We supply floor-care machines to contract cleaners in hotels, offices and airports. They can't staff their night shifts, so we want a battery-powered commercial floor vacuum robot to sell and rent out under our own service contracts.

1. Volume is 1,500 a year. Aim for a factory cost of €4,500, with tools paid back within two years.
2. It works indoors on dry carpet and hard floor. It vacuums a path at least 300 mm wide, gathers dirt from at least 450 mm, and takes in litter up to 8 mm high. On hard floor it also picks up the fine dust that suction leaves.
3. It holds 5 litres, or 2 kg, of dirt.
4. It runs 3 hours per charge in economy mode and recharges within 2.5 hours. It backs onto our existing station, which has two sprung contacts 60 mm apart, 395 mm above the floor, and supplies 20 A.
5. It travels at 0.9 m/s or more, climbs 1:12 ramps and crosses 10 mm door sills.
6. An emergency stop cuts all drives, halts it within 0.3 m on level floor, and holds it on the ramp.
7. With everything fitted and stowed it is at most 650 mm wide, 750 mm long and 750 mm high, and weighs at most 60 kg.
8. It finds its own way among people and furniture. Touching something must stop it, and its front must survive a 300 N push.
9. One person can wheel a stopped robot away, with hands 850 to 1,100 mm above the floor and a pull of up to 300 N.
10. Exhaust air is filtered to H13.
11. Cleaners empty it, change the filter and clear wound-up hair without tools.
12. The maker is a sheet-metal and assembly shop. It bends steel up to 3 mm thick and has no welders.

The designer's answer:

**What the floor and the ramp ask**

I take 53 kg for the robot and 2 kg for a full bag, so 540 N. A 1:12 ramp pulls back with 540 × 0.083 = 45 N, and I allow 30 N more for carpet. The other cases are the 300 N push at the front, the 300 N pull on the handle and the 10 mm sill.

In economy mode the controller slows the blower until the robot draws 270 W, so three hours need 810 Wh. At 330 W they would need 990. A lithium iron phosphate pack of 25.6 V and 40 Ah holds 1,024 Wh and weighs 9.6 kg. Lead-acid at about 35 Wh/kg would weigh 29 kg and take the robot past 70 kg.

**A waist, so that the lidar sees**

On the roof, a lidar would look over chairs and beds. In the bumper it would be knocked. I put it on the low base, 234 mm up, and let the upper body overhang it. The waist behind it is a wedge that leaves about 270 degrees free. The lidar's top is at 278 mm and the tray above starts at 284.

Four depth cameras and six sonars fill in above and below its plane. One sonar looks to the rear, where the lidar is blind.

The battery stands between the wheels, the floor tool ahead of them, and the bag and blower above. Emptying is then done at a convenient height, from the left, and the filter comes out on the right.

**A frame without welds or dies**

A cast chassis about 410 mm square would need a large die, paid back by only 3,000 frames. A tube frame needs a welder. The cost aim and the shop both point to laser-cut mild steel, bent at 3 mm or less. The base plate, two keels and the battery tray form a trough round the battery. Uprights carry the deck, and side frames carry the roof. Self-clinching nuts take most of the frame's bolts.

Apart from the polycarbonate face, the large covers are injection moulded in PC-ABS, 3 mm thick. Thermoformed covers need cheaper tools, but each would have to be trimmed and have its screw posts glued in. Each side light guide is sawn from a profile, which saves a long mould.

**Wheels that leave room for the battery**

Two inline gearmotors about 100 mm long, inside the wheels, would leave 126 mm between them; the battery's narrowest side is 148. So each 144 mm wheel holds a direct-drive motor in a die-cast hub.

- Needed: 75 N × 0.072 m / 2 = 2.7 N·m each. The motor gives 5 rated and 12 peak.
- On a 10 mm sill, a wheel that carries a third of the weight needs 180 N × 0.51 × 0.072 m = 6.6 N·m.
- The C45 axle is clamped 30 mm from the tyre's middle. With its flats and cable bore it sees 180 × 30 / 270 mm³ = 20 MPa.

A spring-applied brake of 4 N·m sits under each wheel cap. Together they hold 2 × 4 / 0.072 = 111 N.

**Two rollers, one motor**

A microfibre roller and a bristle roller turn against each other and throw dirt to the middle. Their axes are 51 mm apart and 23.5 mm above the floor. Two gears meshing directly would have a tip radius of 26.5 mm and hit the floor. Four acetal gears of 24 teeth do the reversing instead. One 78 W motor drives them through a 3:1 toothed belt and gives the rollers 0.5 N·m at 1,330 rpm.

The housing is an aluminium extrusion whose long walls end 11 mm above the floor, so that litter gets in. It hangs on two parallel yokes and rises 15 mm without tilting. Two small wheels ahead of it set its height. Side brushes widen the path, and a trailing dust mop takes the fine dust.

**Air, from floor to filter**

A 36 mm hose leads from the tool into the bag. Folds in the chamber's walls keep the bag off them, so air can leave it all round. Then come a foam filter, a bought 300 W blower on foam cushions, and the H13 filter. The blower pushes through that last filter, so its gasket and the cable grommet decide how clean the exhaust is.

**A bumper that doesn't jam**

The skirt slides back 6 mm on acetal pucks. A push on its toes acts 114 mm below the guide. With the front pucks alone, 47 mm apart, friction of 0.25 gives 2 × 0.25 × 114 / 47 = 1.2, and the slide locks. A tail puck makes the guide 180 mm long and brings that to 0.32. The springs start at 34 N in all, and the switches work within the first 2 mm.

**A handle that folds**

A fixed handle at hand height would break the 750 mm limit, so the loop folds forward round the screen. A 10 mm aluminium core carries it. At its outer screw hole the 300 N pull gives 150 N × 134 mm / 245 mm³ = 82 MPa, well under the yield of 6061-T6, about 275 MPa. A sprung roller drops into a notch of each raised arm.

**Power and cables**

A 60 A fuse and a contactor feed all motors. The stop button opens the contactor's coil and both brake supplies. The logic branches off ahead of the contactor, through its own fuse, so the computer stays awake. Each wheel's 7.5 mm cable runs through the axle's 8.5 mm bore. The harness and hose rise through the waist, behind the lidar.

**Assembly and service**

The frame is built upward from the base plate. The carrier, keels, floor tool and wheels go on from below, then come bumper, base cover, waist, tray and deck. The side frames, face and air units follow while the body is open. The roof is built aside with the handle and screwed in from the sides. The battery goes in last, so all wiring is done dead.

Doors hold by magnets, and thumb screws hold the bag's lid and the filter. The blue end piece pulls off two magnets, and both rollers slide out. Screwed side brushes would need a key, so each hangs on three magnets under a steel hub. Three pins, which reach 5 mm into the brush, turn it. A hand pulls it down and out under the skirt. Two screws free the battery hatch.

**Check against the brief**

- Cost: not costed. The factory cost, and the payback of moulds and dies over 3,000 robots, must be worked out before release. The untooled frame, one roller motor and sawn light guides serve it.
- Path: met, 342 mm of roller against 300, and 500 mm across the side brushes against 450. Litter and fine dust: to be tested.
- Dirt: to be tested. The bag is rated at 6 litres, but its drawer gives it only about 5.1 before it bulges.
- Run time: to be tested. At 270 W a full discharge gives 1,024 / 270 = 3.8 h, and 1,024 × 0.8 / 270 = 3.0 h once reserve and ageing take 20%. At 330 W they could take only 3%. The lower draw costs some suction, so cleaning in economy mode is to be tested too.
- Charging: 40 Ah / 20 A = 2 h. The contacts match the station's height and spacing, but lie about 170 mm ahead of the mop's rear edge, so the station must reach over the mop. That and the slower end of the charge are to be tested. The buyer must be asked how far the station reaches; if too little, the contacts must move back.
- Speed and ramp: met on the slope, 1.0 m/s against 0.9, and 139 N rated against 75. At the ramp's top edge the floor rises 109² / (252 × 12) = 3.9 mm toward the tool, whose lowest hard edge is 4 mm up, so crossing it is to be tested.
- Sills: to be tested. At a crawl the 63 mm caster needs a push of 180 N × 1.07 = 193 N, near the limit of the drive tyres' grip. The belt cover runs only 4 mm above the floor, and on a narrow sill its sloped edge must lift the tool. It may also drag on deep carpet. If it catches there or at the ramp's edge, a smaller roller pulley must let it sit higher; if the tyres slip, the caster needs a larger wheel.
- Stop: cutting all drives is met, as every motor is fed through the contactor that the button opens. Holding on the ramp is met, 111 N against 45. The distance is to be tested: braking takes 1² / (2 × 111 / 55) = 0.25 m from full speed, which leaves the brakes only 50 ms to close. If they need longer, the top speed must drop: from 0.9 m/s braking takes 0.20 m.
- Size: met, about 580 × 650 × 653 mm against 650 × 750 × 750, with mop fringe and folded handle. Mass: met at an estimated 53 kg against 60, to be weighed.
- Finding its way: to be tested. Rear sight is weak, so the controller holds it to 0.15 m/s in reverse.
- Touch and push: the switches stop it only when the skirt is touched. The base above the skirt, the upper body, flanks and rear have none, so there this need is missed. Contact strips round the base's front, upper body, folded handle, flanks and mop must stop it too. One puck alone would bear 300 N / (10 × 3 mm) = 10 MPa. The skirt's strength is to be tested. Six millimetres can't absorb a full-speed hit, so the controller slows it to 0.15 m/s before whatever the sensors see ahead: 55 × 0.15² / 2 = 0.6 J then come to a mean of about 100 N over the 6 mm. Springs that start at 34 N must rise to 2 × 100 − 34 = 166 N to take that, and softer ones let the skirt hit its stop, so the peak is to be tested. What they miss is still hit at full speed.
- Wheeling away: hand height is met at about 970 mm, within 850 to 1,100. The core bears the pull; hinges and roof are to be tested. The full pull is missed: with a third of the weight on the caster, a level pull of 540 N × 84 mm / 970 mm = 47 N already lifts the front. Tail wheels that swing out on either side of the walker must reach at least 300 × 970 / 520 = 560 mm behind the drive axle, reckoned with an empty bag and the weight right over that axle, since a ramp and the raised handle shift it back; they use up some of the 7 kg still free. A hard forward push, estimated at 60 to 105 N, folds the handle. A latch, opened by hand, must lock it upright. With a flat battery, with the key off, or while the stop button is pressed, the brakes stay shut, so there this need is missed too. A switch on the handle, with its own small battery, must open them for as long as it is held. With the key on, the raised handle alone opens them, and a robot let go on a ramp can roll away; there too only the held switch may do so.
- H13: the filter is rated for it; leakage past the seals is to be tested.
- Work without tools: met for bag, filter, rollers and side brushes. A brush leaves its pins after 5 mm and has 22 mm of room below. Whether its magnets hold when a carpet's fringe catches the tufts is to be tested. The bumper switches are reached only under the base cover.
- Maker's limits: met, with no welds and no bend over 3 mm.

**Open points**

The model that follows has none of these yet, and all are needed before release. To be worked out:

- Contact strips: how their leads reach doors that pull off and a handle that folds.
- Tail wheels: how they fold away within the 750 mm, and what they weigh.
- Handle latch: how it bears a hard push at hand height so near the hinge.
- Brake switch: how its cable crosses the hinge, and how it opens the brakes past a pressed stop button without weakening the stop.

design.py (build123d, millimetres) builds the pieces and their assembly, and ends with product, the parts list, where each made piece names the folder of its shop programs. Its other words: bodies: what moves as one, the first standing still; joins: how the copies of a body hold; joints: a tree, each at 0 in the pose drawn; stops: copies that meet at the end of a range; loops: pins that close a linkage; couples: gears, screws, belts and cables; followers: pushed along until they touch; rolls: how it runs on the floor; springs: their two ends; cables: drawn only; order: each copy with the way it comes from, and how far; show: about six seconds of the product at work; along: threaded on before the wire is fixed; slings: cloth or cord fast to two bodies; yearly: how many are made in a year; spec: the ratings, loads, sizes and flows of such a product; drives: what moves each axis; tools: tool points with their payload. Part 1 of 5:

FILE: design.py
"""It drives toward -y, +x is its left, and the origin lies on the floor under the drive axle."""
import math
from functools import cache

from build123d import *


def both(half):
    """The left half of an outline, completed by its mirror image."""
    return [*half, *[(-c[0], *c[1:]) for c in reversed(half) if c[0]]]


def pairs(spots):
    """Each spot on the left, and its twin on the right."""
    return [(s * p[0], *p[1:]) for s in SIDES for p in spots]


def oblong(u0, u1, v0, v1, r=0):
    return [(u0, v0, r), (u1, v0, r), (u1, v1, r), (u0, v1, r)]


# ---- Shop sizes
WALL = 3  # moulded covers
SEAM = 0.8  # between two covers
DRAFT = math.tan(math.radians(1))
THICK, THIN = 3, 2  # sheet of the frame and of brackets
CLEAR = {2.5: 2.9, 2.9: 3.3, 3: 3.4, 3.5: 3.9, 4: 4.5, 4.8: 5.3, 5: 5.5, 6: 6.6}  # clearance hole for each screw
PILOT = {2.9: 2.4, 3.5: 2.9, 4.8: 4}  # cored hole for each thread-forming screw
BOSS_D = {2.9: 5.6, 3.5: 6.6, 4.8: 8.4}
TIGHT, SNUG, SLIP = 0.012, 0.009, 0.01  # a bearing's turning ring in its seat (N7), or on its journal (m5); the play of its standing ring (g6, H7)
CLINCH = {3: (4.2, 6.3, 1.5), 4: (5.4, 7.9, 2), 5: (6.4, 8.7, 2), 6: (8.7, 11, 4)}  # self-clinching nuts: hole, outside, height
STANDOFF = {3: 4.2, 4: 7.1}  # holes for self-clinching standoffs
FOAM, SEAL_GAP = 6, 4  # foam as cut, and as squeezed; it is drawn into what it presses
SIDES = (1, -1)  # left, right
X, Y, Z = Vector(1, 0, 0), Vector(0, 1, 0), Vector(0, 0, 1)

# ---- Heights of the three layers
PLATE_Z = 148  # underside of the base plate
PLATE_TOP = PLATE_Z + THICK
BASE_TOP = 234
TRAY_Z, RIM_Z, BODY_Z = 284, 309, 321
DECK_Z = TRAY_Z + WALL
DECK_TOP = DECK_Z + THICK
ROOF_Z = 577  # underside of the top plate
ROOF_TOP = ROOF_Z + THICK

# ---- Skirt, which is the bumper
SKIRT_Z, LIP_Z, POD_Z, SKIRT_TOP = 30, 44, 86, PLATE_Z - 0.6
SKIRT_END = -238
SKIRT_HIGH = both([(0, -362, 700), (160, -335, 130), (214, -293, 12), (217, -100, 0)])
SKIRT_LOW = both([(0, -366, 700), (166, -339, 130), (227, -295, 14), (222, -100, 0)])
SKIRT_MOUTH = both([(116, -328, 4), (116, -243, 6), (156, -243, 6), (156, -312, 6), (205, -288, 10), (205, -90, 0)])
LIP = 3.5
POD = [(175, -350, 27), (233, -350, 29), (229, -100, 0), (175, -100, 0)]
POD_DISH = (206, -327.5, 36, 2)  # x, y, radius, depth
POD_BLEND = 5
TOE_LOW = [(100, -330, 0), (166, -379, 90), (239, -379, 20), (222, -100, 0), (100, -100, 0)]
TOE_HIGH = [(160, -318, 0), (180, -348, 30), (231, -348, 27), (217, -100, 0), (160, -100, 0)]
TOE_RISE = 16
BUMP = 6  # travel
PUCKS = pairs([(136, -305), (136, -258)])
TAIL_PUCK, TAIL_HEAD, TAIL_PLAY = (112, -125), (28, 4), 7  # under the base plate, it keeps the skirt from tipping
PUCK_BAR = (20, 6)  # width, thickness
SPRING_X, SPRING_Z, SPRING_Y, SPRING_D, SPRING_L, SPRING_WIRE = 92, 126, -331, 10, 20, 1.2

# ---- Sensor band
BAND_Z, BAND_KNEE, BAND_TOP = PLATE_Z + 1.5, 186, 193
BAND = both([(0, -358, 700), (158, -332, 130), (213, -286, 12), (215, -60, 0)])
BAND_END = [(-136, BAND_TOP + 1), (-111, BAND_Z)]  # y, z
BAND_SCREW_Z = 174
CORNER_SCREW = (197, -280)  # x, and y of its tab
SIDE_SCREW = (197, -184)  # x of its tab, and y
SONAR = (54, 22, 18)  # length, height, depth
SONAR_Z, SONAR_FRONT, SONAR_SIDE = 174, -349, -243

# ---- Base cover
BASE_LEVELS = [
    (105, both([(0, -357, 700), (158, -331, 130), (213, -285, 12), (215, 113, 16)])),
    (BAND_TOP + SEAM - 4, both([(0, -353, 700), (156, -327, 130), (209, -283, 12), (211, 109, 16)])),
    (BASE_TOP, both([(0, -348, 700), (152, -323, 130), (202, -283, 12), (203, 103, 14)])),
]
BASE_EDGE = [(-450, BAND_TOP + SEAM), (-135, BAND_TOP + SEAM, 5), (-114, 157, 3), (28, 157, 70), (74, 118, 12), (200, 118), (200, 0), (-450, 0)]  # y, z
FACET_AT, FACET = (-296, BASE_TOP + 3), pairs([(195, 13), (87, 23)]) + [(0, 35)]  # it twists about this line (y, z): x, and its slope there in degrees
FENDER_PLAN = [(190, -150), (208, -150), (225, -25, 300), (225, 109, 16), (190, 109)]
FENDER_IN = [(-170, 90), (-170, 198), (55, 218, 90), (125, 172, 15), (125, 90)]  # y, z at x = 196
FENDER_OUT = [(-170, 90), (-170, 184), (45, 187, 90), (116, 140, 15), (116, 90)]  # y, z at x = 228
BASE_MOUTH = both([(0, -196, 20), (140, -100, 6), (140, 76, 6)])
PILLARS = pairs([(150, -86), (150, 82)])
LIDAR_Y, LIDAR_FLANGE, LIDAR_BOLTS = -266, 56, 23
LIDAR_WAY = 22  # for its plug
HATCH_HALF, HATCH_Z, HATCH_NECK = 140, 118, 128  # the battery's door in the rear

# ---- Waist, tray and light guide
WAIST = both([(0, -230, 25), (179, -88, 8), (178, 95, 14)])
WAIST_SCREWS = pairs([(70, -159), (100, 84)])
TRAY_LEVELS = [(TRAY_Z, oblong(-200, 200, -313, 98, 26)), (RIM_Z - 3, oblong(-208, 208, -326, 107, 22)), (BODY_Z + 4, oblong(-210, 210, -327, 113, 20))]
TRAY_VENTS, TRAY_VENT, TRAY_NOTCH = [-165 + 8.5 * k for k in range(9)], (201.5, 204.5, 3.5), (-185, -89, 3)  # y; x from and to, width; y from and to, height
STRIP_END, STRIP_JOINT = 55, -298  # y
GUIDE, GUIDE_WALL = oblong(-207, 207, -325, 200, 21), oblong(-207, 207, -318.5, 200, 18)
GUIDE_FOOT, GUIDE_T, GUIDE_SET = 26, 2.5, 1  # width and thickness of its foot; how far its face stands back
LED_STRIP, LED_RIB, LED_GAP = (344, 7.5), 1.8, 6.5  # each strip sticks on a rib, and shines across the gap at the guide's wall
GUIDE_FRONT_SCREWS = pairs([(55, -302.5), (160, -302.5)])
GUIDE_SIDE_SCREWS = pairs([(186, (STRIP_END + STRIP_JOINT) / 2 + k * 140) for k in (-1, 0, 1)])

# ---- Side covers and doors
CHEEK_X = (125, 215)  # the two stations of their profile
CHEEK_IN = [(-315, 280), (-319.5, 590, 16), (62, 607, 45), (121.2, 280)]  # y, z
CHEEK_OUT = [(-318, 280), (-258, 575.7, 58), (61.5, 589.9, 45), (117.2, 280)]
APEX = (206, -117, 437)  # where the three facets of a side meet
SIDE_FOOT = [(209, -313, BODY_Z), (209, 105, BODY_Z)]
SIDE_HEAD = (193, -128, 586)
DOOR_SEAM = [(-108, BODY_Z), (-128, 590)]  # y, z
CREASE = 8  # radius round the sides
CROWN_X = 151  # the top cover lies between the two sides
FRAME_X = 170  # outer face of the side frames
BADGE_AT, BADGE_PAD, BADGE_D, BADGE_T, GRILLE_D, BADGE_BOLTS = (203, -222, 508), 96, 90, 6, 56, 34
BADGE_FIN, FIN_PAD = [(9, 36), (22, 54, 1.5), (65, 54, 1.5), (42, 2)], [(0, 30), (20, 59, 2), (72, 59, 2), (42, -4)]  # about the badge's centre
GRILLE_CELL, GRILLE_PITCH = 4, 6
COVER_WELLS, COVER_MAGNETS = 36.5, [(-232, 350), (-140, 350)]  # under the badge, over and below its centre; y, z
DOOR_MAGNETS = [(-103, 566), (34, 566), (-100.5, 340), (78, 345)]  # y, z
MAGNET, DOOR_PEGS, PEG_D = (10, 3), [(-105, 490), (76, 405)], 8

# ---- Face
FACE_Y, FACE_BACK, FACE_T = -317, -303, 3.8
FACE = both([(146, 325, 4), (130, 592, 4)])  # x, z
FACE_BROW = 11
FACE_FACETS = [(89, 448), (146, 325), (130, 560)]  # x, z: their meeting point, lower and upper end
FACE_SONARS = pairs([(95, 548)])
PANEL_Y = -290  # front of the board tray
FACE_SCREWS = pairs([(124, 340), (120, 480), (72, 574)])
EYE_X, EYE_Z, EYE_PITCH, EYE_DOT = (-54, 54), 408.5, 9.6, 6.2
EYE_DOTS = [(c, r) for c in range(8) for r in range(10) if not (c in (0, 7) and r in (0, 9))]  # each is lit by itself, so that the eyes blink and the pupils move; the display ends at their outline
CAMERA = (88, 23, 25)  # length, height, depth
CAMERA_BOLTS = 45
TOP_CAMERA_Z = 587.5
LOW_CAMERA, LOW_TILT = (-305, 549), 35  # y, z of its glass
SCOOP_Z, SCOOP_HALF = 508, (64, 41)
HOOD, HOOD_SEAM = (116, 33), 0.6  # the upper camera's housing, and the groove round its middle

# ---- Top cover
CROWN_Z, SLAB_TOP, CONSOLE_TOP, SCREEN_TOP = 581, 601, 613, 634
SLAB = both([(131, FACE_BACK + SEAM, 6), (CROWN_X - SEAM, -280, 10), (CROWN_X - SEAM, 10, 2)])
CONSOLE = both([(114.5, -70, 5), (114.5, 70, 8)])
HOUSING = both([(145, -298, 42), (145, -190, 30), (123, -160, 30), (123, -44, 22)])
SCREEN_Y, SCREEN, SCREEN_TILT = -185, (190, 122), 4.5
SCREEN_EARS = pairs([(80, SCREEN_Y - 70), (80, SCREEN_Y + 70)])
CROWN_SCREWS = pairs([(137, -150), (137, -80), (137, -10)])
STOP_AT, KEY_AT = (2, 46), (-50, 46)

# ---- Rear panel and ear pods
REAR_TILT = 10
REAR = Plane((0, 113, BODY_Z), x_dir=X, z_dir=(0, -math.cos(math.radians(REAR_TILT)), -math.sin(math.radians(REAR_TILT))))  # x, up the slope, inward
REAR_HALF, REAR_HIGH, REAR_DEEP = 172, 262, 8
REAR_SCREWS = pairs([(153, 30)])
REAR_SONAR, CONTACTS, CONTACT_STUD = 30, pairs([(30, 75)]), 18
VENTS = [(x, 170 + 9 * k) for x in (-80, 0, 80) for k in range(7)]
EAR = [(140, 100, 6), (203, 100, 8), (239, 132, 30), (228, 243, 20), (140, 243, 6)]
EAR_DEEP, EAR_CAMERA, EAR_LEAN = 28, (215, 186), 6
EAR_SCREWS, EAR_CABLE, EAR_WAY = [(153, 135), (153, 215)], (153, 175), 15
EAR_POSTS = [(150, 110), (150, 233), (202, 116), (186, 233)]

# ---- Handle and hinges
HINGE_X, HINGE_Y, HINGE_Z, HANDLE_SWING = 148, 45, 621, 115
ARM, ARM_TIP, ARM_END = 25, -135, 12.3  # side of the square bar; y of its end in the loop; how far it reaches behind the pivot
LOOP_SIDE = [(197, -342, 104), (205, -174, 16), (173, -132, 14), (172, -88, 13), (124, -88, 13), (126, -140, 14), (170, -194, 18), (163, -311, 70)]
LOOP = both([(0, -360, 900), *LOOP_SIDE, (0, -326, 860)])
LOOP_HALF, LOOP_ROUND = 18, 11
LOOP_SCREWS = pairs([(60, -336), (160, -303), (187, -205)])
ARM_SCREW, CORE_SCREWS, ARM_LAP = -114, (-127, -101), -93  # y
LOOP_CORE, LOOP_CORE_IN = 10, 6  # the plate that carries the loop: thickness, and how far it lies inside the outline
FORK = 29  # between the ears of a hinge
PIN_GRIP = FORK + 2 * THICK - 1  # the lock nut draws the ears in by up to 1, and so sets the friction
CAP_T, CAP_BEVEL = 17.5, 4.4
HINGE_CAP = [(12, 601.5, 5), (68, 602, 26), (75, 567, 5), (94, 567, 5), (114, 626, 30), (107, 653, 9), (72, 653, 5), (68, 640, 2), (12, 638, 22)]  # y, z
CAP_SCREW = (88, 628)
HINGE_EAR = [(29, 608, 6), (62, 604, 20), (78, 592, 4), (98, 594, 4), (109, 635, 14), (29, 634, 11)]
EAR_BOLTS, HINGE_BOLTS = [(98, 614), (74, 617)], (24, 46)
DETENT_D, DETENT_L, DETENT_STUB, DETENT_DEEP, DETENT_WAY = 10, 24, (5, 2.3), 2.5, -45  # a roller that drops into a notch of the raised arm; degrees from the rear
DETENT_LIP = 4  # radius of the flank over which the roller leaves the notch, so that it doesn't lock when dry
DETENT_SPRING, DETENT_BORE = (16, 3, 25.5, 34), 16.5  # outside, wire, shortest and free length
PIN_D, BUSH_D, HALL_X, HALL_Y = 12, 15, 138, -55

# ---- Frame
KEEL_X, KEEL_Z, KEEL_Y = 135, 40, (-72, 74)  # keels and uprights: outer face, floor, ends
KEEL_MID = sum(KEEL_Y) / 2
FLANGE = 25
NOSE_BOLTS, FLOOR_SCREWS = (-135, -198), (123.5, 50)  # y; x, and y from the middle
BOLT_ROW = [KEEL_MID + k * 58 for k in (-1, 0, 1)]
BATTERY = (214, 148, 210)  # 25.6 V 40 Ah
BAY = (BATTERY[0] / 2 + 1.5, KEEL_MID - BATTERY[1] / 2 - 0.5)  # the base plate guides it: x of the sides, y of the stop
BASE_PLATE = both([(40, SONAR_FRONT + SONAR[2] + 2 * THICK), (110, -324), (172, -308, 8), (182, -274, 1.5), (205, -274), (205, -268), (191, -268, 1.5), (191, -168), (162, -168, 4), (162, 90, 4), (BAY[0], 90, 4), (*BAY, 6)])
PAD = 2
BATTERY_Z = KEEL_Z + THICK + PAD
BATTERY_BACK, BATTERY_TOP = KEEL_MID + BATTERY[1] / 2, BATTERY_Z + BATTERY[2]
BUFFER, BUFFERS = (20, 26), pairs([(85, 150)])  # diameter and height; x, z
HATCH_Y, HATCH_TOP, HATCH_SCREW = BATTERY_BACK + BUFFER[1] - 0.4, BATTERY_TOP + SEAL_GAP, (128, 164)  # its inner faces; x, z
SOCKET_AT, SOCKET = (40, 215), (48, 30, 10)  # x, z on the battery's back; width, height, depth
CARRIER_X, CARRIER_Z, CARRIER_Y = 50, 85, (-312, -226)
SPRING_STOP = SPRING_Y + SPRING_L
PUCK_D, PUCK_HEAD, PUCK_HIGH, PUCK_PLAY = 10, 20, 12, 1.5  # the side play lets a struck corner go back alone
TAIL_NECK = PUCK_HIGH + THICK + 0.2
SWITCH_Y = PUCKS[1][1] - PUCK_HEAD / 2 - 11
UNIT_AT, UNIT_HOLES = (112, -119), 40  # contactor (left) and roller driver (right) on the deck
DRIVER_AT, DRIVER = (60, 452), (97, 130, 31)  # x, z on the back of the board tray
BOARD_AT, BOARD, BOARD_HOLES, BOARD_POST = (-62, 452), (100, 130), (45, 60), 10  # likewise
HOSE_Y, HOSE_D, SPIGOT_D = -137, (36, 44), 38  # bore and outside of the hose, which is stretched over its spigots
BRUSH_WAY, WHEEL_WAY, ROLLER_WAY = (166, -222), (120, 0), (-75, -87)  # for cables, in the base plate
BUSHES = {"Short cable bush": (18, THIN), "Large cable bush": (15, THICK)}  # hole and length; the plugs pass the holes, and the slit bushes go round the leads
DECK_WAYS = pairs([(62, -122)])
COMPUTER_AT, COMPUTER = (58, -212), (134, 90, 54)
ROUTER_AT, ROUTER = (-85, -221), (84, 74, 26)
POST_SCREWS = (-225, -120, 55)  # y, in the side frames' feet
ROOF_SCREWS, ROOF_SCREW_Z = (-215, -128, 20, 48), 566
PANEL_FOOT, PANEL_HEAD = pairs([(60, -275), (122, -275)]), pairs([(102, -270)])
FRAME_WINDOW, HOSE_WINDOW = oblong(-238, -128, 372, 456, 14), oblong(-90, 46, 482, 548, 14)
EYE_BOARD, EYE_HOLES, EYE_POST = (92, 118), (40, 54), 18
SONAR_BOLTS = 15
BOARD_T = 1.6
BLOCK_AT, CHARGE_FUSE_AT, DIODE_AT, FUSE_HOLES, SWITCH_HOLES = (0, -90), (-60, 78), (60, 78), 26, 11
MAIN_FUSE_AT, LOGIC_FUSE_AT = (120, 54), (120, -42)  # on the base plate, beside the battery
PLUG_ROWS = [((36, 45), (0, -15), {"logic": 2, "motor rail": 2, "CAN": 3, "left brush": 2, "left switch": 2, "left sonar": 4, "front sonar": 4}),
             ((-36, 45), (0, -15), {"coil": 2, "roller": 3, "key": 2, "stop": 4, "right sonar": 4, "right switch": 2, "right brush": 2}),
             ((31, 57), (-15.5, 0), {"brakes": 2, "computer": 4, "eyes": 5, "lights": 3, "rear sonar": 4}),
             ((31, -57), (-15.5, 0), {"hall": 3, "left face sonar": 4, "dock": 2, "right face sonar": 4, "suction": 3})]  # on the control board: first place, pitch, pins of each
PLUGS = {name: (u + k * du, v + k * dv, pins) for (u, v), (du, dv), row in PLUG_ROWS for k, (name, pins) in enumerate(row.items())}
LIGHT_Z, CAMERA_WAY_Z = 316, TOP_CAMERA_Z - 3  # of the leads to the light strips, and to the upper camera
EYE_PLUG = 4 - EYE_HOLES[1]  # under the middle of an eye board

# ---- Drive wheels; along each axle, z is measured from the robot's middle
WHEEL_D, TYRE_BORE, TYRE_Z = 144, 128, (167, 210)
AXLE_Z = WHEEL_D / 2
AXLE_D, AXLE_FLATS, AXLE_BORE, AXLE_COLLAR = 15, 13, 8.5, 18
AXLE_SHOULDER, STATOR_SEAT = 20, 194  # the stator is pressed on up to this shoulder, clear of the leads' outlet
WHEEL_CABLE, STATOR_RECESS, STATOR_WAYS = 7.5, 23, 17.5  # diameter; radii
STATOR_TIGHT, CAP_PILOT = 0.04, 2
WHEEL_BEARING = (15, 32, 9)  # 6002
INNER_BEARING, OUTER_BEARING, SEAL_D = 167, 216, 24
HUB_Z, HUB_FACE, CAP_FACE = 163, 211, 236
CAP_D, CAP_DOME, CAP_DISH, CAP_BOLTS, CAP_T_RIM = 134, (94, 74), (24, 0.8), 57, 4
MOTOR_D, MOTOR_GAP, MOTOR_Z = 100, 88, (183, 208)  # rotor outside, air gap, stack
LEAD_Z = 175.5
BRAKE_D, BRAKE_BORE, BRAKE_END, BRAKE_BOLTS = 68, 42, 231, 26.5
BRAKE_DISC, BRAKE_DOGS = (226.5, 228.5), (23.5, 6)  # z; reach and width of the four ribs in the cap that turn it
AXLE_BLOCK = (24, 80, 120)  # thick, wide, z of its top
AXLE_SCREWS, AXLE_CAP_SCREWS = [(31, 84), (20, 110)], 18
CASTER_Y, CASTER_D, CASTER_W, CASTER_TRAIL, CASTER_BOLTS = -272, 63, 24, 20, 22.5

# ---- Side brushes
BRUSH_AT, BRUSH_D, TUFTS = (184, -261), 132, 24
BRUSH_FOOT, BRUSH_DISC, BRUSH_HUB, BRUSH_MOTOR = 22, 32, 46, 50  # underside and top of the disc, top of the hub, face of the gearbox
GEARBOX_BOLTS, BRUSH_SHAFT = 14, 6
BRUSH_PINS, BRUSH_PIN, BRUSH_MAGNETS = 13, (4, 10), 12  # three pins turn the brush and three magnets hold it: radius, size of a pin, radius

# ---- Mop
MOP_Y, MOP_L, MOP_W, MOP_Z, MOP_TOP = 182, 512, 114, 15, 24
MOP_PIVOT, MOP_STOP, MOP_LIFT, MOP_DROOP = (48, 56), 16, 10, 3  # y and z; arm of its stop; degrees up and down
MOP_CLIP, MOP_SCREWS, FRINGE = 30, (-100, 0, 100), 260

# ---- Floor tool; v is measured rearward from its middle, but for the blue end piece
TOOL_Y, TOOL_HALF, TOOL_V, TOOL_Z = HOSE_Y, 175, 58, (11, 53)
ROLLER_D, ROLLER_V, CORE_D, CORE_WALL, CORE_HALF = 48, 25.5, 22, 2, 172
ROLLER_Z = ROLLER_D / 2 - 0.5  # the floor presses the pile in
TOOL_PORTS = [(52, 46.5), (54, 17)]  # v, z of the screws in the housing's ends
TOOL_END = both([(42, 8, 6), (TOOL_V, 14, 4), (TOOL_V, TOOL_Z[1], 2)])  # its end walls ramp up both ways
SOLE_Z, SEAL_LIP = 23, (1.5, 1)  # the screws of the rear seal; its thickness, and its gap to the floor
RIDER, RIDER_AT, RIDER_SHOULDER, RIDER_BAR = (40, 11.6), (88, -218), 12, (14, 36)  # height wheels: diameter and width; x, y; z of their bracket's edges
PORT_DEEP = 15
ROLLER_BEARING = (8, 22, 7)  # 608
DOG, DOG_L, DRIVE_JOURNAL = 10, 18, 44  # hexagon across flats, and its length
BLOCK_T = 16
GEAR_X = -TOOL_HALF - BLOCK_T - THICK  # outer face of the motor plate
MODULE, TEETH, GEAR_W = 1, 24, 8  # the four gears run in a PAO grease for plastics, under the belt cover
IDLER_BEARING, IDLER_TIGHT, IDLER_SPACER = (5, 16, 5), 0.06, 2.5  # 625
IDLER_V = MODULE * TEETH / 2
IDLER_Z = ROLLER_Z + math.sqrt((MODULE * TEETH) ** 2 - (ROLLER_V - IDLER_V) ** 2)
ROLL_MOTOR_Z, ROLL_MOTOR, ROLL_MOTOR_BOLTS = 80, (42, 78), 12.5
PULLEYS, BELT_PITCH, BELT_W, BELT_T = (16, 48), 2, 15, 1.2  # GT2; it bears 65 N, and pulls 33 N at the rated torque
PULLEY_X = GEAR_X - GEAR_W - 1
BELT_COVER = both([(41, 4, 10), (TOOL_V + 2, 13, 5), (TOOL_V + 2, 60, 10), (22, 108, 14)])
BELT_COVER_DEEP, BELT_COVER_SCREWS = 30.5, [(-4, 15), (-39, 63), (39, 63)]
LINK_FRONT, LINK_REAR, LINK_GAP, FLOAT = (-236, 100), (-164, 92.5), 30, 15  # y, z of the lower yoke's pivots
LINK_L = math.dist(LINK_FRONT, LINK_REAR)
LINK_SWING = 2 * math.degrees(math.asin(FLOAT / 2 / LINK_L))
LINK_DROOP = 3  # degrees: the tool follows the floor down by 4
YOKE_DROP = 15  # from its pivots to the underside of its web
LAND_V, LAND_Z = 27, TOOL_Z[1] + 3  # the roof is thicker where it is tapped
OUTLET_Z, OUTLET_BOLTS, SPIGOT_L = LAND_Z + THICK, (26, 21), 26
SOLE_SCREWS = (-150, -50, 50, 150)
GRIP = [(-187, 58, 6), (-107, 30, 6), (-110, 126, 15), (-151, 137, 17)]  # y, z
GRIP_X, GRIP_SCREW, GRIP_STUDS = 220, (-148, 58), [(-143, 112, 17), (-169, 67, 9), (-126, 52, 9)]  # y, z, diameter
GRIP_TAB = [(-181, 88, 4), (-150, 88), (-150, 131), (-181, 131, 14)]
GRIP_MAGNETS, CATCH_SCREWS = [(TOOL_Y + s * 11, 84) for s in SIDES], [(TOOL_HALF - 16, TOOL_Y + s * 11) for s in SIDES]

# ---- Suction
BIN_AT, BIN, BIN_R, BIN_END = (-16, 437), (144, 222), 20, -62  # y and z of its middle; its size; x of its closed end
BIN_TAPER, FOLD, FOLD_PITCH = 2.4, 3, 20  # folds in its walls keep the bag off them, and lead the air to the blower
PRE_FILTER, PLENUM = (100, 110), 7
DRAWER_X, DRAWER_HALF, DRAWER_PLAY, BAG_NECK = (BIN_END + WALL + PLENUM + FOAM + 3, FRAME_X + 2), 46, 11, 44
BIN_LUGS = [(-65, 556), (5, 556), (BIN_AT[0] - BIN[0] / 2 - 10.5, 375), (BIN_AT[0] + BIN[0] / 2 + 10.5, 375)]
INLET_AT = (-30, 506)
FAN_AT, FAN_BOX, FAN_BOX_R = (-16, 398), 132, 12
FAN_LUGS = [(FAN_AT[0] + u, FAN_AT[1] + v) for u in (-78, 78) for v in (-36, 36)]
FAN_X = BIN_END - SEAL_GAP  # closed end of the blower box
FAN_D, FAN_L, FAN_MOTOR_D, FAN_MOTOR_L, FAN_EYE, CUSHION = 108, 36, 66, 32, 44, SEAL_GAP
FAN_POSTS, FAN_WAY, FAN_LEADS = 52, 14, ((2.5, 6), (-3.5, 3))  # its leads: x from the hole, diameter
FILTER, FILTER_DEEP = 125, 26
HOSE_BEND, HOSE_X = 42, -136

# ---- Standard parts
HEADS = {"ISO7380": {3: (5.7, 1.65), 4: (7.6, 2.2), 5: (9.5, 2.75), 6: (10.5, 3.3)}, "ISO4762": {3: (5.5, 3), 4: (7, 4), 5: (8.5, 5), 6: (10, 6)}, "TAPPING": {2.9: (5.5, 2.4), 3.5: (6.6, 2.9), 4.8: (9.1, 4)}}
PITCH = {3: 0.5, 4: 0.7, 5: 0.8, 6: 1, 8: 1.25, 19: 1, 22: 1}
THUMB = 12  # length of the M4 thumb screws

# ---- Finishes
COVER, BLUE, GLOW, GLOSS, POWDER = "#2a2a2d plastic", "#1592cc plastic", "#8ff4ff plastic", "#0b0b0c plastic", "#232325 paint"
HANDS = ((1, "left"), (2, "right"))  # the number of each side's copies


# ---------------------------------------------------------------- drawing aids
def seat(at, way, x=None):
    """A plane at a point, with its normal along way."""
    way = Vector(way).normalized()
    return Plane(Vector(at), x_dir=x or (Y if abs(way.X) > 0.9 else X - way * way.X), z_dir=way)


def up(x, y, z):
    return seat((x, y, z), Z)


def down(x, y, z):
    return seat((x, y, z), -Z)


def level(z):
    return Plane.XY.offset(z)


def station(x):
    """The plane across the robot at x; its coordinates are y and z."""
    return Plane.YZ.offset(x)


def frontal(y):
    """The plane at y that faces forward; its coordinates are x and z."""
    return Plane.XZ.offset(-y)


def ring_of(radius, count, start=0):
    return [(radius * math.cos(a), radius * math.sin(a)) for k in range(count) for a in [math.radians(start + 360 * k / count)]]


def outline(corners, plane=Plane.XY, inset=0):
    """A closed wire through corners (u, v, radius), moved inward by inset."""
    pts = [Vector(c[0], c[1]) for c in corners]
    hand = math.copysign(1, sum(a.cross(b).Z for a, b in zip(pts, pts[1:] + pts[:1])))
    turns = []
    for k, c in enumerate(corners):
        a, b = (pts[k] - pts[k - 1]).normalized(), (pts[(k + 1) % len(pts)] - pts[k]).normalized()
        at = pts[k] + Z.cross(a + b) * (hand * inset / (1 + a.dot(b)))
        r = max(c[2] - inset * hand * math.copysign(1, a.cross(b).Z), 0.5) if len(c) > 2 and c[2] else 0
        half = math.acos(a.dot(b)) / 2
        turns.append((at - a * r * math.tan(half), at + (b - a).normalized() * r * (1 / math.cos(half) - 1), at + b * r * math.tan(half), r))
    edges = []
    for (start, middle, end, r), after in zip(turns, turns[1:] + turns[:1]):
        edges += [Edge.make_three_point_arc(start, middle, end)] if r else []
        edges += [Edge.make_line(end, after[0])] if (after[0] - end).length > 1e-6 else []
    return plane.from_local_coords(Wire(edges))


def ruled(*wires):
    """A solid ruled from wire to wire; its flat sides are true planes."""
    faces = Solid.make_loft(wires, ruled=True).faces()
    return Solid(Shell([Face(f.outer_wire()) if f.geom_type == GeomType.BSPLINE and f.is_planar else f for f in faces]))


def prism(corners, plane, depth, inset=0):
    return Solid.extrude(Face(outline(corners, plane, inset)), plane.z_dir * depth)


def tapered(corners, plane, *steps):
    """A body through steps (height over the plane, inset)."""
    return ruled(*[outline(corners, plane.offset(h), inset) for h, inset in steps])


def block(x0, x1, y0, y1, z0, z1):
    return Solid.make_box(abs(x1 - x0), abs(y1 - y0), abs(z1 - z0), Plane((min(x0, x1), min(y0, y1), min(z0, z1))))


def capsule(length, width):
    return oblong(-length / 2, length / 2, -width / 2, width / 2, width / 2 - 0.3)


def rod(plane, d, z0, z1, d1=None):
    """A cylinder or cone along the plane's normal."""
    if d1 is None:
        return Solid.make_cylinder(d / 2, z1 - z0, plane.offset(z0))
    return Solid.make_cone(d / 2, d1 / 2, z1 - z0, plane.offset(z0))


def boss(plane, d, length):
    """A drafted post whose tip lies on the plane and whose root lies along its normal."""
    return rod(plane, d, 0, length, d + 1.4 * DRAFT * length)


def pilot(plane, screw, depth):
    """The drafted hole in such a post."""
    return rod(plane, PILOT[screw], 0, depth, PILOT[screw] - 1.1 * DRAFT * depth)


def rounded(body, axis, end, r):
    """The body with the rim of its first (0) or last (-1) face along the axis rounded."""
    return body.fillet(r, body.faces().sort_by(axis)[end].edges())


def blended(body, r, where):
    """The body with those of its creases rounded whose middles lie where."""
    body, beside = body.solid(), {}
    for face in body.faces():
        for edge in face.edges():
            beside.setdefault(edge, []).append(face)
    return body.fillet(r, [e for e, (a, *b) in beside.items() if b and where(e @ 0.5) and a.normal_at(e @ 0.5).get_angle(b[0].normal_at(e @ 0.5)) > 20])


def strip(plane, points, t, w0, w1):
    """Sheet of thickness t bent along a middle line of points in the plane (inside radius t), from w0 to w1 along its normal."""
    pts = [Vector(*p) for p in points]
    ways = [(b - a).normalized() for a, b in zip(pts, pts[1:])]
    flanks = []
    for s in SIDES:
        flank = [(*tuple(pts[0] + Z.cross(ways[0]) * (s * t / 2))[:2], 0)]
        for p, a, b in zip(pts[1:], ways, ways[1:]):
            flank.append((*tuple(p + Z.cross(a + b) * (s * t / 2 / (1 + a.dot(b))))[:2], t if s * a.cross(b).Z > 0 else 2 * t))
        flanks.append([*flank, (*tuple(pts[-1] + Z.cross(ways[-1]) * (s * t / 2))[:2], 0)])
    return prism(flanks[0] + flanks[1][::-1], plane.offset(w0), w1 - w0)


def put(*bodies):
    add(list(bodies))


def cut(*bodies):
    add(list(bodies), mode=Mode.SUBTRACT)


def drill(planes, d, depth, start=0):
    """Holes that go in against each plane's normal, from start over it."""
    cut(*[rod(p, d, -depth, start) for p in planes])


def turned(profile):
    """Revolves a profile of (radius, z) about Z."""
    with BuildPart() as part:
        with BuildSketch(Plane.XZ):
            Polygon(*profile, align=None)
        revolve(axis=Axis.Z)
    return part.part


def other_hand(part):
    with BuildPart() as twin:
        add(part)
        mirror(about=Plane.YZ, mode=Mode.REPLACE)
    return twin.part


# ---------------------------------------------------------------- covers of the base
@cache
def skirt_body(inset):
    """The skirt's outer body, or the room at inset under its skin."""
    foot = SKIRT_Z - 5 - inset
    body = ruled(outline(SKIRT_LOW, level(foot), inset), outline(SKIRT_HIGH, level(SKIRT_TOP - inset), inset))
    body = rounded(body, Axis.Z, -1, 5 - inset)
    lip = tapered(SKIRT_LOW, level(0), (foot - 1, inset - LIP), (LIP_Z - 2 - inset / 2, inset - LIP + 1), (LIP_Z + 1 - inset / 2, inset + 4))
    pod = rounded(tapered(POD, level(0), (foot - 2, inset - 1), (POD_Z - inset, inset + 1)), Axis.Z, -1, 9 - inset)
    x, y, r, depth = POD_DISH
    pod -= Solid.make_sphere(r + inset, Plane((x, y, POD_Z + r - depth), z_dir=Y))
    body = body.fuse(pod, pod.mirror(Plane.YZ)) & block(-300, 300, -450, SKIRT_END + 15, foot + 1, PLATE_TOP)
    body = blended(body, POD_BLEND + inset, lambda p: p.Y < SKIRT_END + 14 and p.Z > foot + 2)
    toe = ruled(outline(TOE_LOW, level(foot - 3), inset - 0.3), outline(TOE_LOW, level(LIP_Z - 2.5 - inset * 0.6), inset + 0.5), outline(TOE_LOW, level(LIP_Z - 0.5 - inset), inset + 2.5), outline(TOE_HIGH, level(LIP_Z + TOE_RISE - inset), inset))
    return body.fuse(lip, toe, toe.mirror(Plane.YZ))


def skirt_trim():
    return [block(-300, 300, -450, 0, 0, SKIRT_Z), prism([(SKIRT_END + 2, 0), (SKIRT_END - 1, 200), (0, 200), (0, 0)], station(-300), 600)]


def make_skirt():
    top = SKIRT_TOP - WALL / 2
    with BuildPart() as part:
        add(skirt_body(0))
        cut(skirt_body(WALL))
        cut(*skirt_trim(), prism(SKIRT_MOUTH, level(SKIRT_TOP - WALL - 0.5), 10))
        drill([up(x, y, SKIRT_TOP) for x, y in PUCKS], CLEAR[5], WALL)
        (x, front), (_, back) = PUCKS[:2]  # ribs that carry a knock to the pucks
        side = prism([(-360, top - 42), (front, top - 36), (back + 10, top - 9), (back + 10.5, top), (-360, top)], station(-200), 400) & skirt_body(WALL / 2)
        put(*[tapered(oblong(u - 1, u + 1, -370, 0), level(0), (top - 43, 0.4), (top + 1, 0)) & side for u, _ in pairs([(x - 9, 0), (x + 9, 0)])])
        for s in SIDES:  # spring seats, open downward
            x, r = s * SPRING_X, SPRING_D / 2 + 0.6
            cup = [(x - r - 2, SPRING_Y - 2.4), (x + r + 2, SPRING_Y - 2.4), (x + r + 2, SPRING_Y + 2.6), (x + r, SPRING_Y + 2.6), (x + r, SPRING_Y), (x - r, SPRING_Y), (x - r, SPRING_Y + 2.6), (x - r - 2, SPRING_Y + 2.6)]
            put(tapered(cup, level(0), (SPRING_Z - 8, 0.25), (top, -0.05)))
    return part.part


@cache
def band_body(inset):
    return tapered(BAND, level(0), (BAND_Z - 5, inset - 0.15), (BAND_KNEE - inset * 0.3, inset + 1), (BAND_TOP - inset, inset * 0.7 + 5.5 - inset * 0.35))


def band_trim():
    (y0, z0), (y1, z1) = BAND_END
    return [block(-300, 300, -450, 0, 100, BAND_Z), prism([(y0 - 1 - (y1 - y0), 2 * z0 - z1), (y1 - 1 + (y1 - y0), 2 * z1 - z0), (0, 100), (0, 250)], station(-300), 600)]


def band_sonars():
    """The planes of the sonars' faces, normals outward."""
    return [seat((0, SONAR_FRONT, SONAR_Z), -Y), *[seat((s * (SIDE_SCREW[0] + SONAR[2]), SONAR_SIDE, SONAR_Z), X * s) for s in SIDES]]


def band_seats():
    """Where the heads of the band's four screws bear."""
    (xc, yc), (xs, ys) = CORNER_SCREW, SIDE_SCREW
    return [*[seat((s * xc, yc - WALL, BAND_SCREW_Z), -Y) for s in SIDES], *[seat((s * (xs + WALL), ys, BAND_SCREW_Z), X * s) for s in SIDES]]


def band_windows():
    """What the side cores form: each body with the way that it is drawn out."""
    sonars = [(tapered(capsule(*SONAR[:2]), p, (-12, -0.2), (80, -1.8)), p.z_dir) for p in band_sonars()]
    return sonars + [(rod(p, 9.5, 0, 150, 13.5) + rod(p, CLEAR[3], -WALL - 1, 0), p.z_dir) for p in band_seats()]


def make_band():
    (xc, yc), (xs, ys) = CORNER_SCREW, SIDE_SCREW
    with BuildPart() as part:
        add(band_body(0))
        cut(band_body(WALL))
        for s in SIDES:  # webs that the screws clamp
            webs = [[(s * (xc - 8), yc - WALL), (s * 220, yc - WALL), (s * 220, yc), (s * (xc - 8), yc)],
                    [(s * xs, ys - 10), (s * 220, ys - 10), (s * 220, ys - 7.5), (s * (xs + WALL), ys - 7.5), (s * (xs + WALL), ys + 7.5), (s * 220, ys + 7.5), (s * 220, ys + 10), (s * xs, ys + 10)]]
            put(*[tapered(w, level(0), (BAND_SCREW_Z - 9, 0.3), (BAND_TOP, 0)) & band_body(WALL / 2) for w in webs])
        cut(*band_trim(), prism(BAND, level(BAND_TOP - WALL - 0.2), 10, 27))
        cut(*[w for w, way in band_windows()])
    return part.part


@cache
def base_body(inset):
    wires = [outline(c, level(z - inset * (z == BASE_TOP)), inset) for z, c in BASE_LEVELS]
    y, z = FACET_AT[0], FACET_AT[1] - inset * 1.1
    wedge = lambda slope: [(y + 5, z + 5 * slope), (y - 80, z - 80 * slope), (y - 80, z + 10), (y + 5, z + 10)]
    facet = Solid.make_loft([outline(wedge(math.tan(math.radians(angle))), station(x)) for x, angle in sorted(FACET)])
    body = rounded(ruled(*wires), Axis.Z, -1, 5 - inset) - facet
    fender = tapered(FENDER_PLAN, level(0), (100, inset), (225, inset + 3)) & ruled(outline(FENDER_IN, station(196), inset * 1.35), outline(FENDER_OUT, station(228), inset * 1.35))
    fender = blended(fender, 7 - inset, lambda p: p.Z > PLATE_Z and p.X > 200 and p.Y > -140)
    return body.fuse(fender, fender.mirror(Plane.YZ))


def base_trim():
    return prism(BASE_EDGE, station(-300), 600)


def hatch_mouth():
    """The battery slides out here"""
    return prism(both([(HATCH_HALF + 2.5, HATCH_Z - 18), (HATCH_HALF + 0.8, BASE_TOP + 4)]), frontal(200), 130)


def lidar_bolts():
    return corners_of((0, LIDAR_Y), (LIDAR_BOLTS, LIDAR_BOLTS))


def make_base_cover():
    top = level(BASE_TOP)
    with BuildPart() as part:
        add(base_body(0))
        cut(base_body(WALL))
        cut(base_trim(), prism(BASE_MOUTH, top.offset(-5), 10), hatch_mouth())
        with Locations(top):
            with Locations(*PILLARS, *lidar_bolts()):
                Hole(CLEAR[3] / 2, 4)
            with Locations((0, LIDAR_Y)):
                Hole(LIDAR_WAY / 2, 4)
    return part.part


@cache
def waist_body(inset):
    return tapered(WAIST, level(0), (BASE_TOP - inset, inset * 0.6 - 3), (BASE_TOP + 4, inset), (TRAY_Z - inset, inset + 1))


def waist_mouth():
    return prism(both([(HATCH_NECK + 1.8, BASE_TOP - 4), (HATCH_NECK + 1, HATCH_TOP + THIN + SEAM)]), frontal(120), 40)


def make_waist():
    with BuildPart() as part:
        add(waist_body(0))
        cut(waist_body(WALL), prism(BASE_MOUTH, level(TRAY_Z - 5), 10), waist_mouth())
        put(*[boss(up(x, y, TRAY_Z - 13), BOSS_D[3.5], 11) for x, y in WAIST_SCREWS])
        drill([seat((x, y, TRAY_Z), Z) for x, y in WAIST_SCREWS], PILOT[3.5], 14)
    return part.part


@cache
def tray_body(inset):
    return ruled(*[outline(c, level(z + inset * (z == TRAY_Z) + inset / 2 * (z > BODY_Z)), inset) for z, c in TRAY_LEVELS])


def tray_trim():
    return prism([(-400, RIM_Z), (STRIP_END + 0.5, RIM_Z), (STRIP_END + 14, BODY_Z - SEAM), (200, BODY_Z - SEAM), (200, 400), (-400, 400)], station(-300), 600)


def tray_vents():
    x0, x1, wide = TRAY_VENT
    return [tapered(oblong(s * x0, s * x1, y - wide / 2, y + wide / 2), level(0), (TRAY_Z - 2, 0.1), (RIM_Z, -0.35)) for s in SIDES for y in TRAY_VENTS]


def make_tray():
    posts = GUIDE_FRONT_SCREWS + GUIDE_SIDE_SCREWS
    with BuildPart() as part:
        add(tray_body(0))
        cut(tray_body(WALL))
        cut(tray_trim(), prism(BASE_MOUTH, level(TRAY_Z - 1), 5))
        cut(*tray_vents())
        (y0, y1, high), edge = TRAY_NOTCH, TRAY_LEVELS[0][1][1][0]
        for s in SIDES:
            cut(tapered(oblong(y0, y1, TRAY_Z - 20, TRAY_Z + high), station(0), (s * (edge - high - 1), high), (s * (edge + 3), -1)))
        put(*[boss(seat((x, y, RIM_Z), -Z), BOSS_D[2.9], RIM_Z - DECK_Z + 1) for x, y in posts])
        cut(*[pilot(down(x, y, RIM_Z), 2.9, RIM_Z - DECK_Z) for x, y in posts])
        drill([seat((x, y, DECK_Z), Z) for x, y in WAIST_SCREWS], CLEAR[3.5], WALL)
        tips = [p.origin for name in ("Panel screw", "Computer screw", "Router screw", "Unit screw") for p in screws()[name][1]]
        cut(*[rod(up(p.X, p.Y, DECK_Z), 6, -0.8, 0, 8) for p in tips if not Face(outline(BASE_MOUTH)).is_inside((p.X, p.Y, 0))])  # room for the screws' tips
    return part.part


def make_front_guide():
    half, top = FACE[0][0] - SEAM, FACE[0][1] - SEAM
    with BuildPart() as part:
        add(tapered(GUIDE, level(RIM_Z), (0, 0), (GUIDE_T, 0.2)))
        add(tapered(GUIDE_WALL, level(RIM_Z), (GUIDE_T, GUIDE_SET), (top - RIM_Z, GUIDE_SET + 0.3)))
        cut(tapered(GUIDE_WALL, level(RIM_Z), (GUIDE_T, GUIDE_SET + WALL), (20, GUIDE_SET + WALL - 0.4)), prism(GUIDE, level(RIM_Z - 1), 5, GUIDE_FOOT))
        cut(*[prism([(s * half, BODY_Z + 0.4), (s * 210, BODY_Z - SEAM), (s * 210, top + 1), (s * (half - 0.3), top + 1)], frontal(0), 400) for s in SIDES])  # under the side covers
        cut(prism([(STRIP_JOINT - 0.2, RIM_Z - 1), (STRIP_JOINT - 0.6, top + 1), (300, top + 1), (300, RIM_Z - 1)], station(-300), 600))
        rib = GUIDE_WALL[0][1] + GUIDE_SET + WALL + LED_GAP  # the lead comes through the gap in its middle
        put(*[tapered(oblong(s * 3, s * LED_STRIP[0] / 2, rib, rib + LED_RIB), level(RIM_Z), (GUIDE_T, -0.1), (BODY_Z - SEAM - RIM_Z, 0)) for s in SIDES])
        drill([seat((x, y, RIM_Z + GUIDE_T), Z) for x, y in GUIDE_FRONT_SCREWS], CLEAR[2.9], GUIDE_T)
    return part.part


def side_guide_section():
    """Across its length, from its outer edge inward."""
    top = BODY_Z - SEAM - RIM_Z
    upstand = lambda u, t: [(-u, GUIDE_T), (-u, top), (-u - t, top), (-u - t, GUIDE_T)]
    return [(0, 0), (0, GUIDE_T), *upstand(GUIDE_SET, WALL), *upstand(GUIDE_SET + WALL + LED_GAP, LED_RIB), (-GUIDE_FOOT, GUIDE_T), (-GUIDE_FOOT, 0)]


def make_side_guide():
    middle = (STRIP_END + STRIP_JOINT) / 2
    with BuildPart() as part:
        with BuildSketch(Plane.XZ):
            Polygon(*side_guide_section(), align=None)
        extrude(amount=STRIP_END - middle, both=True)
        drill([seat((x - GUIDE[1][0], y - middle, GUIDE_T), Z) for x, y in GUIDE_SIDE_SCREWS if x > 0], CLEAR[2.9], GUIDE_T)
    return part.part


# ---------------------------------------------------------------- covers of the upper body
def plane_through(a, b, c):
    """The plane through three points, with its normal toward +x."""
    way = (Vector(b) - Vector(a)).cross(Vector(c) - Vector(a))
    return seat(a, way * math.copysign(1, way.X))

@cache
def cheek_body(inset):
    """The left side of the upper body, from which side cover and door are cut."""
    body = ruled(outline(CHEEK_IN, station(CHEEK_X[0] - inset / 10), inset * 1.1), outline(CHEEK_OUT, station(CHEEK_X[1]), inset * 1.1))
    for corners in (SIDE_FOOT, (SIDE_FOOT[0], SIDE_HEAD), (SIDE_FOOT[1], SIDE_HEAD)):
        body = body.split(plane_through(APEX, *corners).offset(-inset), Keep.BOTTOM)
    return blended(body, CREASE - inset, lambda p: p.X > FRAME_X and p.Z > TRAY_Z + 5)


def cheek_trim():
    """What lies under the sides and between them."""
    (x0, z0, _), (x1, z1, _) = FACE[:2]
    under = prism([(100, BODY_Z + 2), (260, BODY_Z - 1), (260, 250), (100, 250)], frontal(200), 600)
    face = prism([(x0 + SEAM + (x0 - x1) / 4, z0 - (z1 - z0) / 4), (x1 + SEAM - (x0 - x1) / 4, z1 + (z1 - z0) / 4), (100, 660), (100, 258)], frontal(-250), 150)
    middle = prism([(100, -303), (131, -303), (CROWN_X, -280.5), (CROWN_X, 8), (HINGE_X + FORK / 2 + 4.5, 9), (REAR_HALF + SEAM, 62), (REAR_HALF + SEAM, 200), (100, 200)], level(250), 400)
    return [under, face, middle]


def behind_seam(gap):
    """All that lies behind the seam between side cover and door."""
    (y0, z0), (y1, z1) = DOOR_SEAM
    edge = lambda shift: [(y0 + gap + shift - (y1 - y0) / 3, z0 - (z1 - z0) / 3), (y1 + gap + shift + (y1 - y0) / 3, z1 + (z1 - z0) / 3), (250, 680), (250, 231)]
    return ruled(outline(edge(-100 * DRAFT), station(100)), outline(edge(60 * DRAFT), station(260)))


@cache
def cover_body(inset):
    at = seat(BADGE_AT, X)
    pad = rod(at, BADGE_PAD + 6 - 2 * inset, -24, -inset, BADGE_PAD - 2 - 2 * inset)
    fin = tapered(FIN_PAD, at, (-24, inset - 2), (-inset, inset))
    return cheek_body(inset).fuse(pad, fin)


def grille_holes():
    """A honeycomb."""
    cells = [((k + row / 2) * GRILLE_PITCH, row * GRILLE_PITCH * math.sqrt(3) / 2) for row in range(-5, 6) for k in range(-7, 8)]
    return [c for c in cells if math.hypot(*c) < GRILLE_D / 2 - GRILLE_CELL]


def cover_wells(grown):
    """Under the badge, two wells reach down to the frame for the cover's screws"""
    y, z = BADGE_AT[1:]
    return [rod(seat((FRAME_X, y, z + s * COVER_WELLS), X), 8.4 + 1.3 * grown, WALL - grown, BADGE_AT[0] - FRAME_X + 1 - 2 * grown / WALL, 9.2 + 1.3 * grown) for s in SIDES]


def magnet_cups(spots):
    d, t = MAGNET
    cups = [seat((FRAME_X, y, z), X) for y, z in spots]
    return [(boss(p.offset(0.3), d + 3.2, 45) - rod(p, d + 0.1, 0, t) - rod(p, d - 1.4, t, 50, d - 2.4)) & cheek_body(WALL / 2) for p in cups]


def make_side_cover():
    at = seat(BADGE_AT, X)
    bolts = [on(at, u, v, 0) for u, v in ring_of(BADGE_BOLTS, 4, 45)]
    with BuildPart() as part:
        add(cover_body(0))
        cut(cover_body(WALL))
        cut(*cheek_trim(), behind_seam(-SEAM / 2))
        put(*cover_wells(WALL), *magnet_cups(COVER_MAGNETS), *[boss(p.offset(-9), BOSS_D[2.9], 7) for p in bolts])
        cut(*cover_wells(0))
        holes(["Cover screw"])
        drill(bolts, PILOT[2.9], 10)
        with BuildSketch(at):
            with Locations(*grille_holes()):
                RegularPolygon(GRILLE_CELL / 2, 6, major_radius=False, rotation=30)
        extrude(amount=-WALL, mode=Mode.SUBTRACT)
    return part.part


def make_right_side_cover():
    return other_hand(make_side_cover())


def make_door():
    with BuildPart() as part:
        add(cheek_body(0))
        cut(cheek_body(WALL))
        cut(*cheek_trim())
        add(behind_seam(SEAM / 2), mode=Mode.INTERSECT)
        put(*magnet_cups(DOOR_MAGNETS))
        pegs = [seat((FRAME_X - THICK, y, z), X) for y, z in DOOR_PEGS]  # they carry the door in two holes of the frame
        put(*[(rod(p, PEG_D - 1.5, 0, 1.5, PEG_D) + boss(p.offset(1.5), PEG_D, 45) - rod(p, 4.8, 0, 50, 3.8)) & cheek_body(WALL / 2) for p in pegs])
    return part.part


def make_right_door():
    return other_hand(make_door())


def make_badge():
    r, g = BADGE_D / 2, GRILLE_D / 2
    with BuildPart() as part:
        add(turned([(g, 0), (g + 0.3, BADGE_T), (g + 3, BADGE_T), (g + 3.3, 3), (r - 8.3, 3), (r - 8, BADGE_T), (r - 3.5, BADGE_T), (r, 2.5), (r + 0.05, 0), (r - 2.2, 0), (r - 2.4, 1), (r - 5, 3), (r - 7, 0)]))
        put(tapered(BADGE_FIN, Plane.XY, (0, 0), (3.5, 0.4)) - rod(Plane.XY, BADGE_D - 3, 0, BADGE_T))
        put(*[rod(up(x, y, 0), 10, 3, BADGE_T, 9.6) for x, y in ring_of(BADGE_BOLTS, 4, 45)])
        with Locations(level(3)):
            with PolarLocations(BADGE_BOLTS, 4, 45):
                Cone(3.1, 3.3, BADGE_T, align=(Align.CENTER, Align.CENTER, Align.MIN), mode=Mode.SUBTRACT)
                Hole(CLEAR[2.9] / 2, 4)
    return part.part


def make_right_badge():
    return other_hand(make_badge())


def low_camera():
    """The plane of the lower camera's glass, normal outward."""
    tilt = math.radians(LOW_TILT)
    return seat((0, *LOW_CAMERA), (0, -math.cos(tilt), -math.sin(tilt)))


@cache
def face_body(inset):
    t = inset * FACE_T / WALL
    body = tapered(FACE, frontal(FACE_BACK), (-inset, inset * 0.8), (FACE_BACK - FACE_Y - t, inset * 0.8 + 0.4))
    body = body.split(seat((0, FACE_Y, FACE[1][1] - FACE_BROW), (0, -1, 1)).offset(-inset), Keep.BOTTOM)
    glass, (wide, narrow) = low_camera(), SCOOP_HALF
    low, high = (glass.from_local_coords((0, v, 2.8)) for v in (-10.5, 12))
    slope = (low.Z - SCOOP_Z) / (low.Y - FACE_Y)
    section = [(FACE_Y - 3, SCOOP_Z - 3 * slope), (low.Y, low.Z), (high.Y, high.Z), (FACE_Y - 3, high.Z + 1)]
    plan = [(-wide - 4, FACE_Y - 3), (wide + 4, FACE_Y - 3), (narrow, low.Y + 0.2), (-narrow, low.Y + 0.2)]
    flare = both([(wide + 4, SCOOP_Z - 6), (narrow + 5, low.Z), (narrow + 5, high.Z + 2)])
    scoop = prism(section, station(-80), 160, -inset * 0.9) & prism(plan, level(480), 100, -inset * 0.9) & tapered(flare, frontal(FACE_Y - 8), (0, -inset * 0.9 - 0.6), (-30, -inset * 0.9))
    dishes = [tapered(capsule(SONAR[0] + 14, SONAR[1] + 9), seat((x, FACE_Y, z), -Y), (1, -inset * 0.8 - 0.5), (-4 - inset * 0.9, 2.2 - inset * 0.8)) for x, z in FACE_SONARS]
    return body.cut(scoop, *dishes)


def eye_dots():
    return [((c - 3.5) * EYE_PITCH, (r - 4.5) * EYE_PITCH) for c, r in EYE_DOTS]


def hood_notch(gap):
    return tapered(oblong(-HOOD[0] / 2, HOOD[0] / 2, TOP_CAMERA_Z - HOOD[1] / 2, 640, 8), frontal(FACE_Y - 5), (0, -gap - 0.6), (-32, -gap))


def make_face_panel():
    (xm, zm), (xl, zl), (xh, zh) = FACE_FACETS
    posts = [seat((x, PANEL_Y, z), -Y) for x, z in FACE_SCREWS]
    glass = low_camera()
    with BuildPart() as part:
        add(face_body(0))
        split(bisect_by=seat((0, FACE_Y, zm + 12), (0, -1, 1 / (zh - zm))), keep=Keep.BOTTOM)
        for s in SIDES:
            way = (Vector(s * xl, FACE_Y, zl) - Vector(s * (xm + 20), FACE_Y, zm)).cross(Vector(s * xh, FACE_Y + 1.3, zh) - Vector(s * (xm + 20), FACE_Y, zm))
            split(bisect_by=seat((s * xl, FACE_Y, zl), way * -math.copysign(1, way.Y)), keep=Keep.BOTTOM)
        cut(face_body(WALL))
        put(*[boss(p, BOSS_D[3.5], PANEL_Y - FACE_Y - 2.5) for p in posts])
        cut(*[pilot(p, 3.5, 24) for p in posts], hood_notch(0.4))
        cut(*[tapered(capsule(*SONAR[:2]), seat((x, FACE_Y, z), -Y), (0, -0.5), (-9, -0.2)) for x, z in FACE_SONARS])
        cut(tapered(capsule(CAMERA[0] - 8, 15), seat(glass.from_local_coords((0, 0.5, 1.5)), -Y), (9, -0.4), (-7.2, 0)))
        dot = oblong(-EYE_DOT / 2, EYE_DOT / 2, -EYE_DOT / 2, EYE_DOT / 2)
        cut(*[tapered(dot, seat((x + u, FACE_Y, EYE_Z + v), -Y), (1, -0.1), (-FACE_T - 1, -0.22)) for x in EYE_X for u, v in eye_dots()])
    return part.part


def make_eye_lens():
    """Light pipes that stand in the face's windows; the plate lies under z = 0."""
    with BuildPart() as part:
        with BuildSketch():
            RectangleRounded(9 * EYE_PITCH, 11 * EYE_PITCH, 4)
        extrude(amount=-2)
        with BuildSketch():
            with Locations(*eye_dots()):
                Rectangle(EYE_DOT, EYE_DOT)
        extrude(amount=FACE_T, taper=1)
        dot = oblong(-1.5, 1.5, -1.5, 1.5)
        cut(*[tapered(dot, seat((u, v, -2), Z), (0, -0.3), (3.6, -0.15)) for u, v in eye_dots()])
    return part.part


@cache
def hood_body(inset):
    w, h = HOOD
    return tapered(oblong(-w / 2, w / 2, -h / 2, h / 2, 10), Plane.XY, (12 - inset, inset * 0.8), (25 - inset * 0.3, inset * 0.8 + 0.3), (29 - inset * 0.8, inset * 0.5 + 2.5))


def make_hood():
    """Housing of the upper camera; z = 0 is the board tray."""
    with BuildPart() as part:
        add(hood_body(0))
        cut(hood_body(WALL), prism(capsule(CAMERA[0] - 5, CAMERA[1] - 1), level(24), 8))
        cut(block(-HOOD[0], HOOD[0], -HOOD_SEAM / 2, HOOD_SEAM / 2, 0, 40) - hood_body(HOOD_SEAM))
        put(*[boss(seat((s * (HOOD[0] / 2 - 8), 0, 0), Z), BOSS_D[3.5], 28) for s in SIDES])
        cut(*[pilot(seat((s * (HOOD[0] / 2 - 8), 0, 0), Z), 3.5, 26.5) for s in SIDES])
    return part.part


def screen_face():
    """It leans toward the operator behind."""
    tilt = math.radians(SCREEN_TILT)
    return seat((0, SCREEN_Y, SCREEN_TOP), (0, math.sin(tilt), math.cos(tilt)))


def screen_ears():
    return [up(x, y, SCREEN_TOP - 14 - (y - SCREEN_Y) * math.tan(math.radians(SCREEN_TILT))) for x, y in SCREEN_EARS]


@cache
def crown_body(inset):
    slab = tapered(SLAB, level(0), (CROWN_Z - inset, inset), (SLAB_TOP - 3 - inset * 0.4, inset + 0.5), (SLAB_TOP - inset, inset * 0.6 + 3))
    console = rounded(tapered(CONSOLE, level(0), (CROWN_Z - inset, inset), (CONSOLE_TOP - inset, inset + 1)), Axis.Z, -1, 3.6 - inset)
    housing = rounded(ruled(outline(HOUSING, level(SLAB_TOP - 6), inset), outline(HOUSING, on(screen_face(), 0, -SCREEN_Y, -inset), inset + 12)), Axis.Z, -1, 4 - inset)
    return slab.fuse(console, housing)


def crown_notch():
    return tapered(oblong(-HOOD[0] / 2 - 1, HOOD[0] / 2 + 1, FACE_Y, PANEL_Y - 3), level(0), (CROWN_Z - 10, -0.5), (TOP_CAMERA_Z + HOOD[1] / 2 + 0.5, 0))


def make_top_cover():
    w, h = SCREEN
    feet = [seat((x, y, ROOF_TOP), Z) for x, y in CROWN_SCREWS]
    ears = screen_ears()
    with BuildPart() as part:
        add(crown_body(0))
        cut(crown_body(WALL), crown_notch())
        put(*[boss(p, BOSS_D[4.8], 64) & crown_body(WALL / 2).fuse(rod(p, 12, 0, 10)) for p in feet], *[boss(p, BOSS_D[2.9], 12.3) for p in ears])
        cut(*[pilot(p, 4.8, SLAB_TOP - ROOF_TOP - 2.5) for p in feet], *[pilot(p, 2.9, 10) for p in ears])
        cut(prism(oblong(-w / 2, w / 2, SCREEN_Y - h / 2, SCREEN_Y + h / 2, 5), level(SCREEN_TOP - 9), 16, -0.4))
        drill([seat((*STOP_AT, CONSOLE_TOP), Z)], 22.3, 4)  # IEC 60947-5-1 panel hole
        drill([seat((*KEY_AT, CONSOLE_TOP), Z)], 19.3, 4)
    return part.part


def rear_body(inset):
    return tapered(oblong(-REAR_HALF, REAR_HALF, 1.5, REAR_HIGH, 4), Plane.XY, (inset, inset + 0.3), (REAR_DEEP + inset, inset))
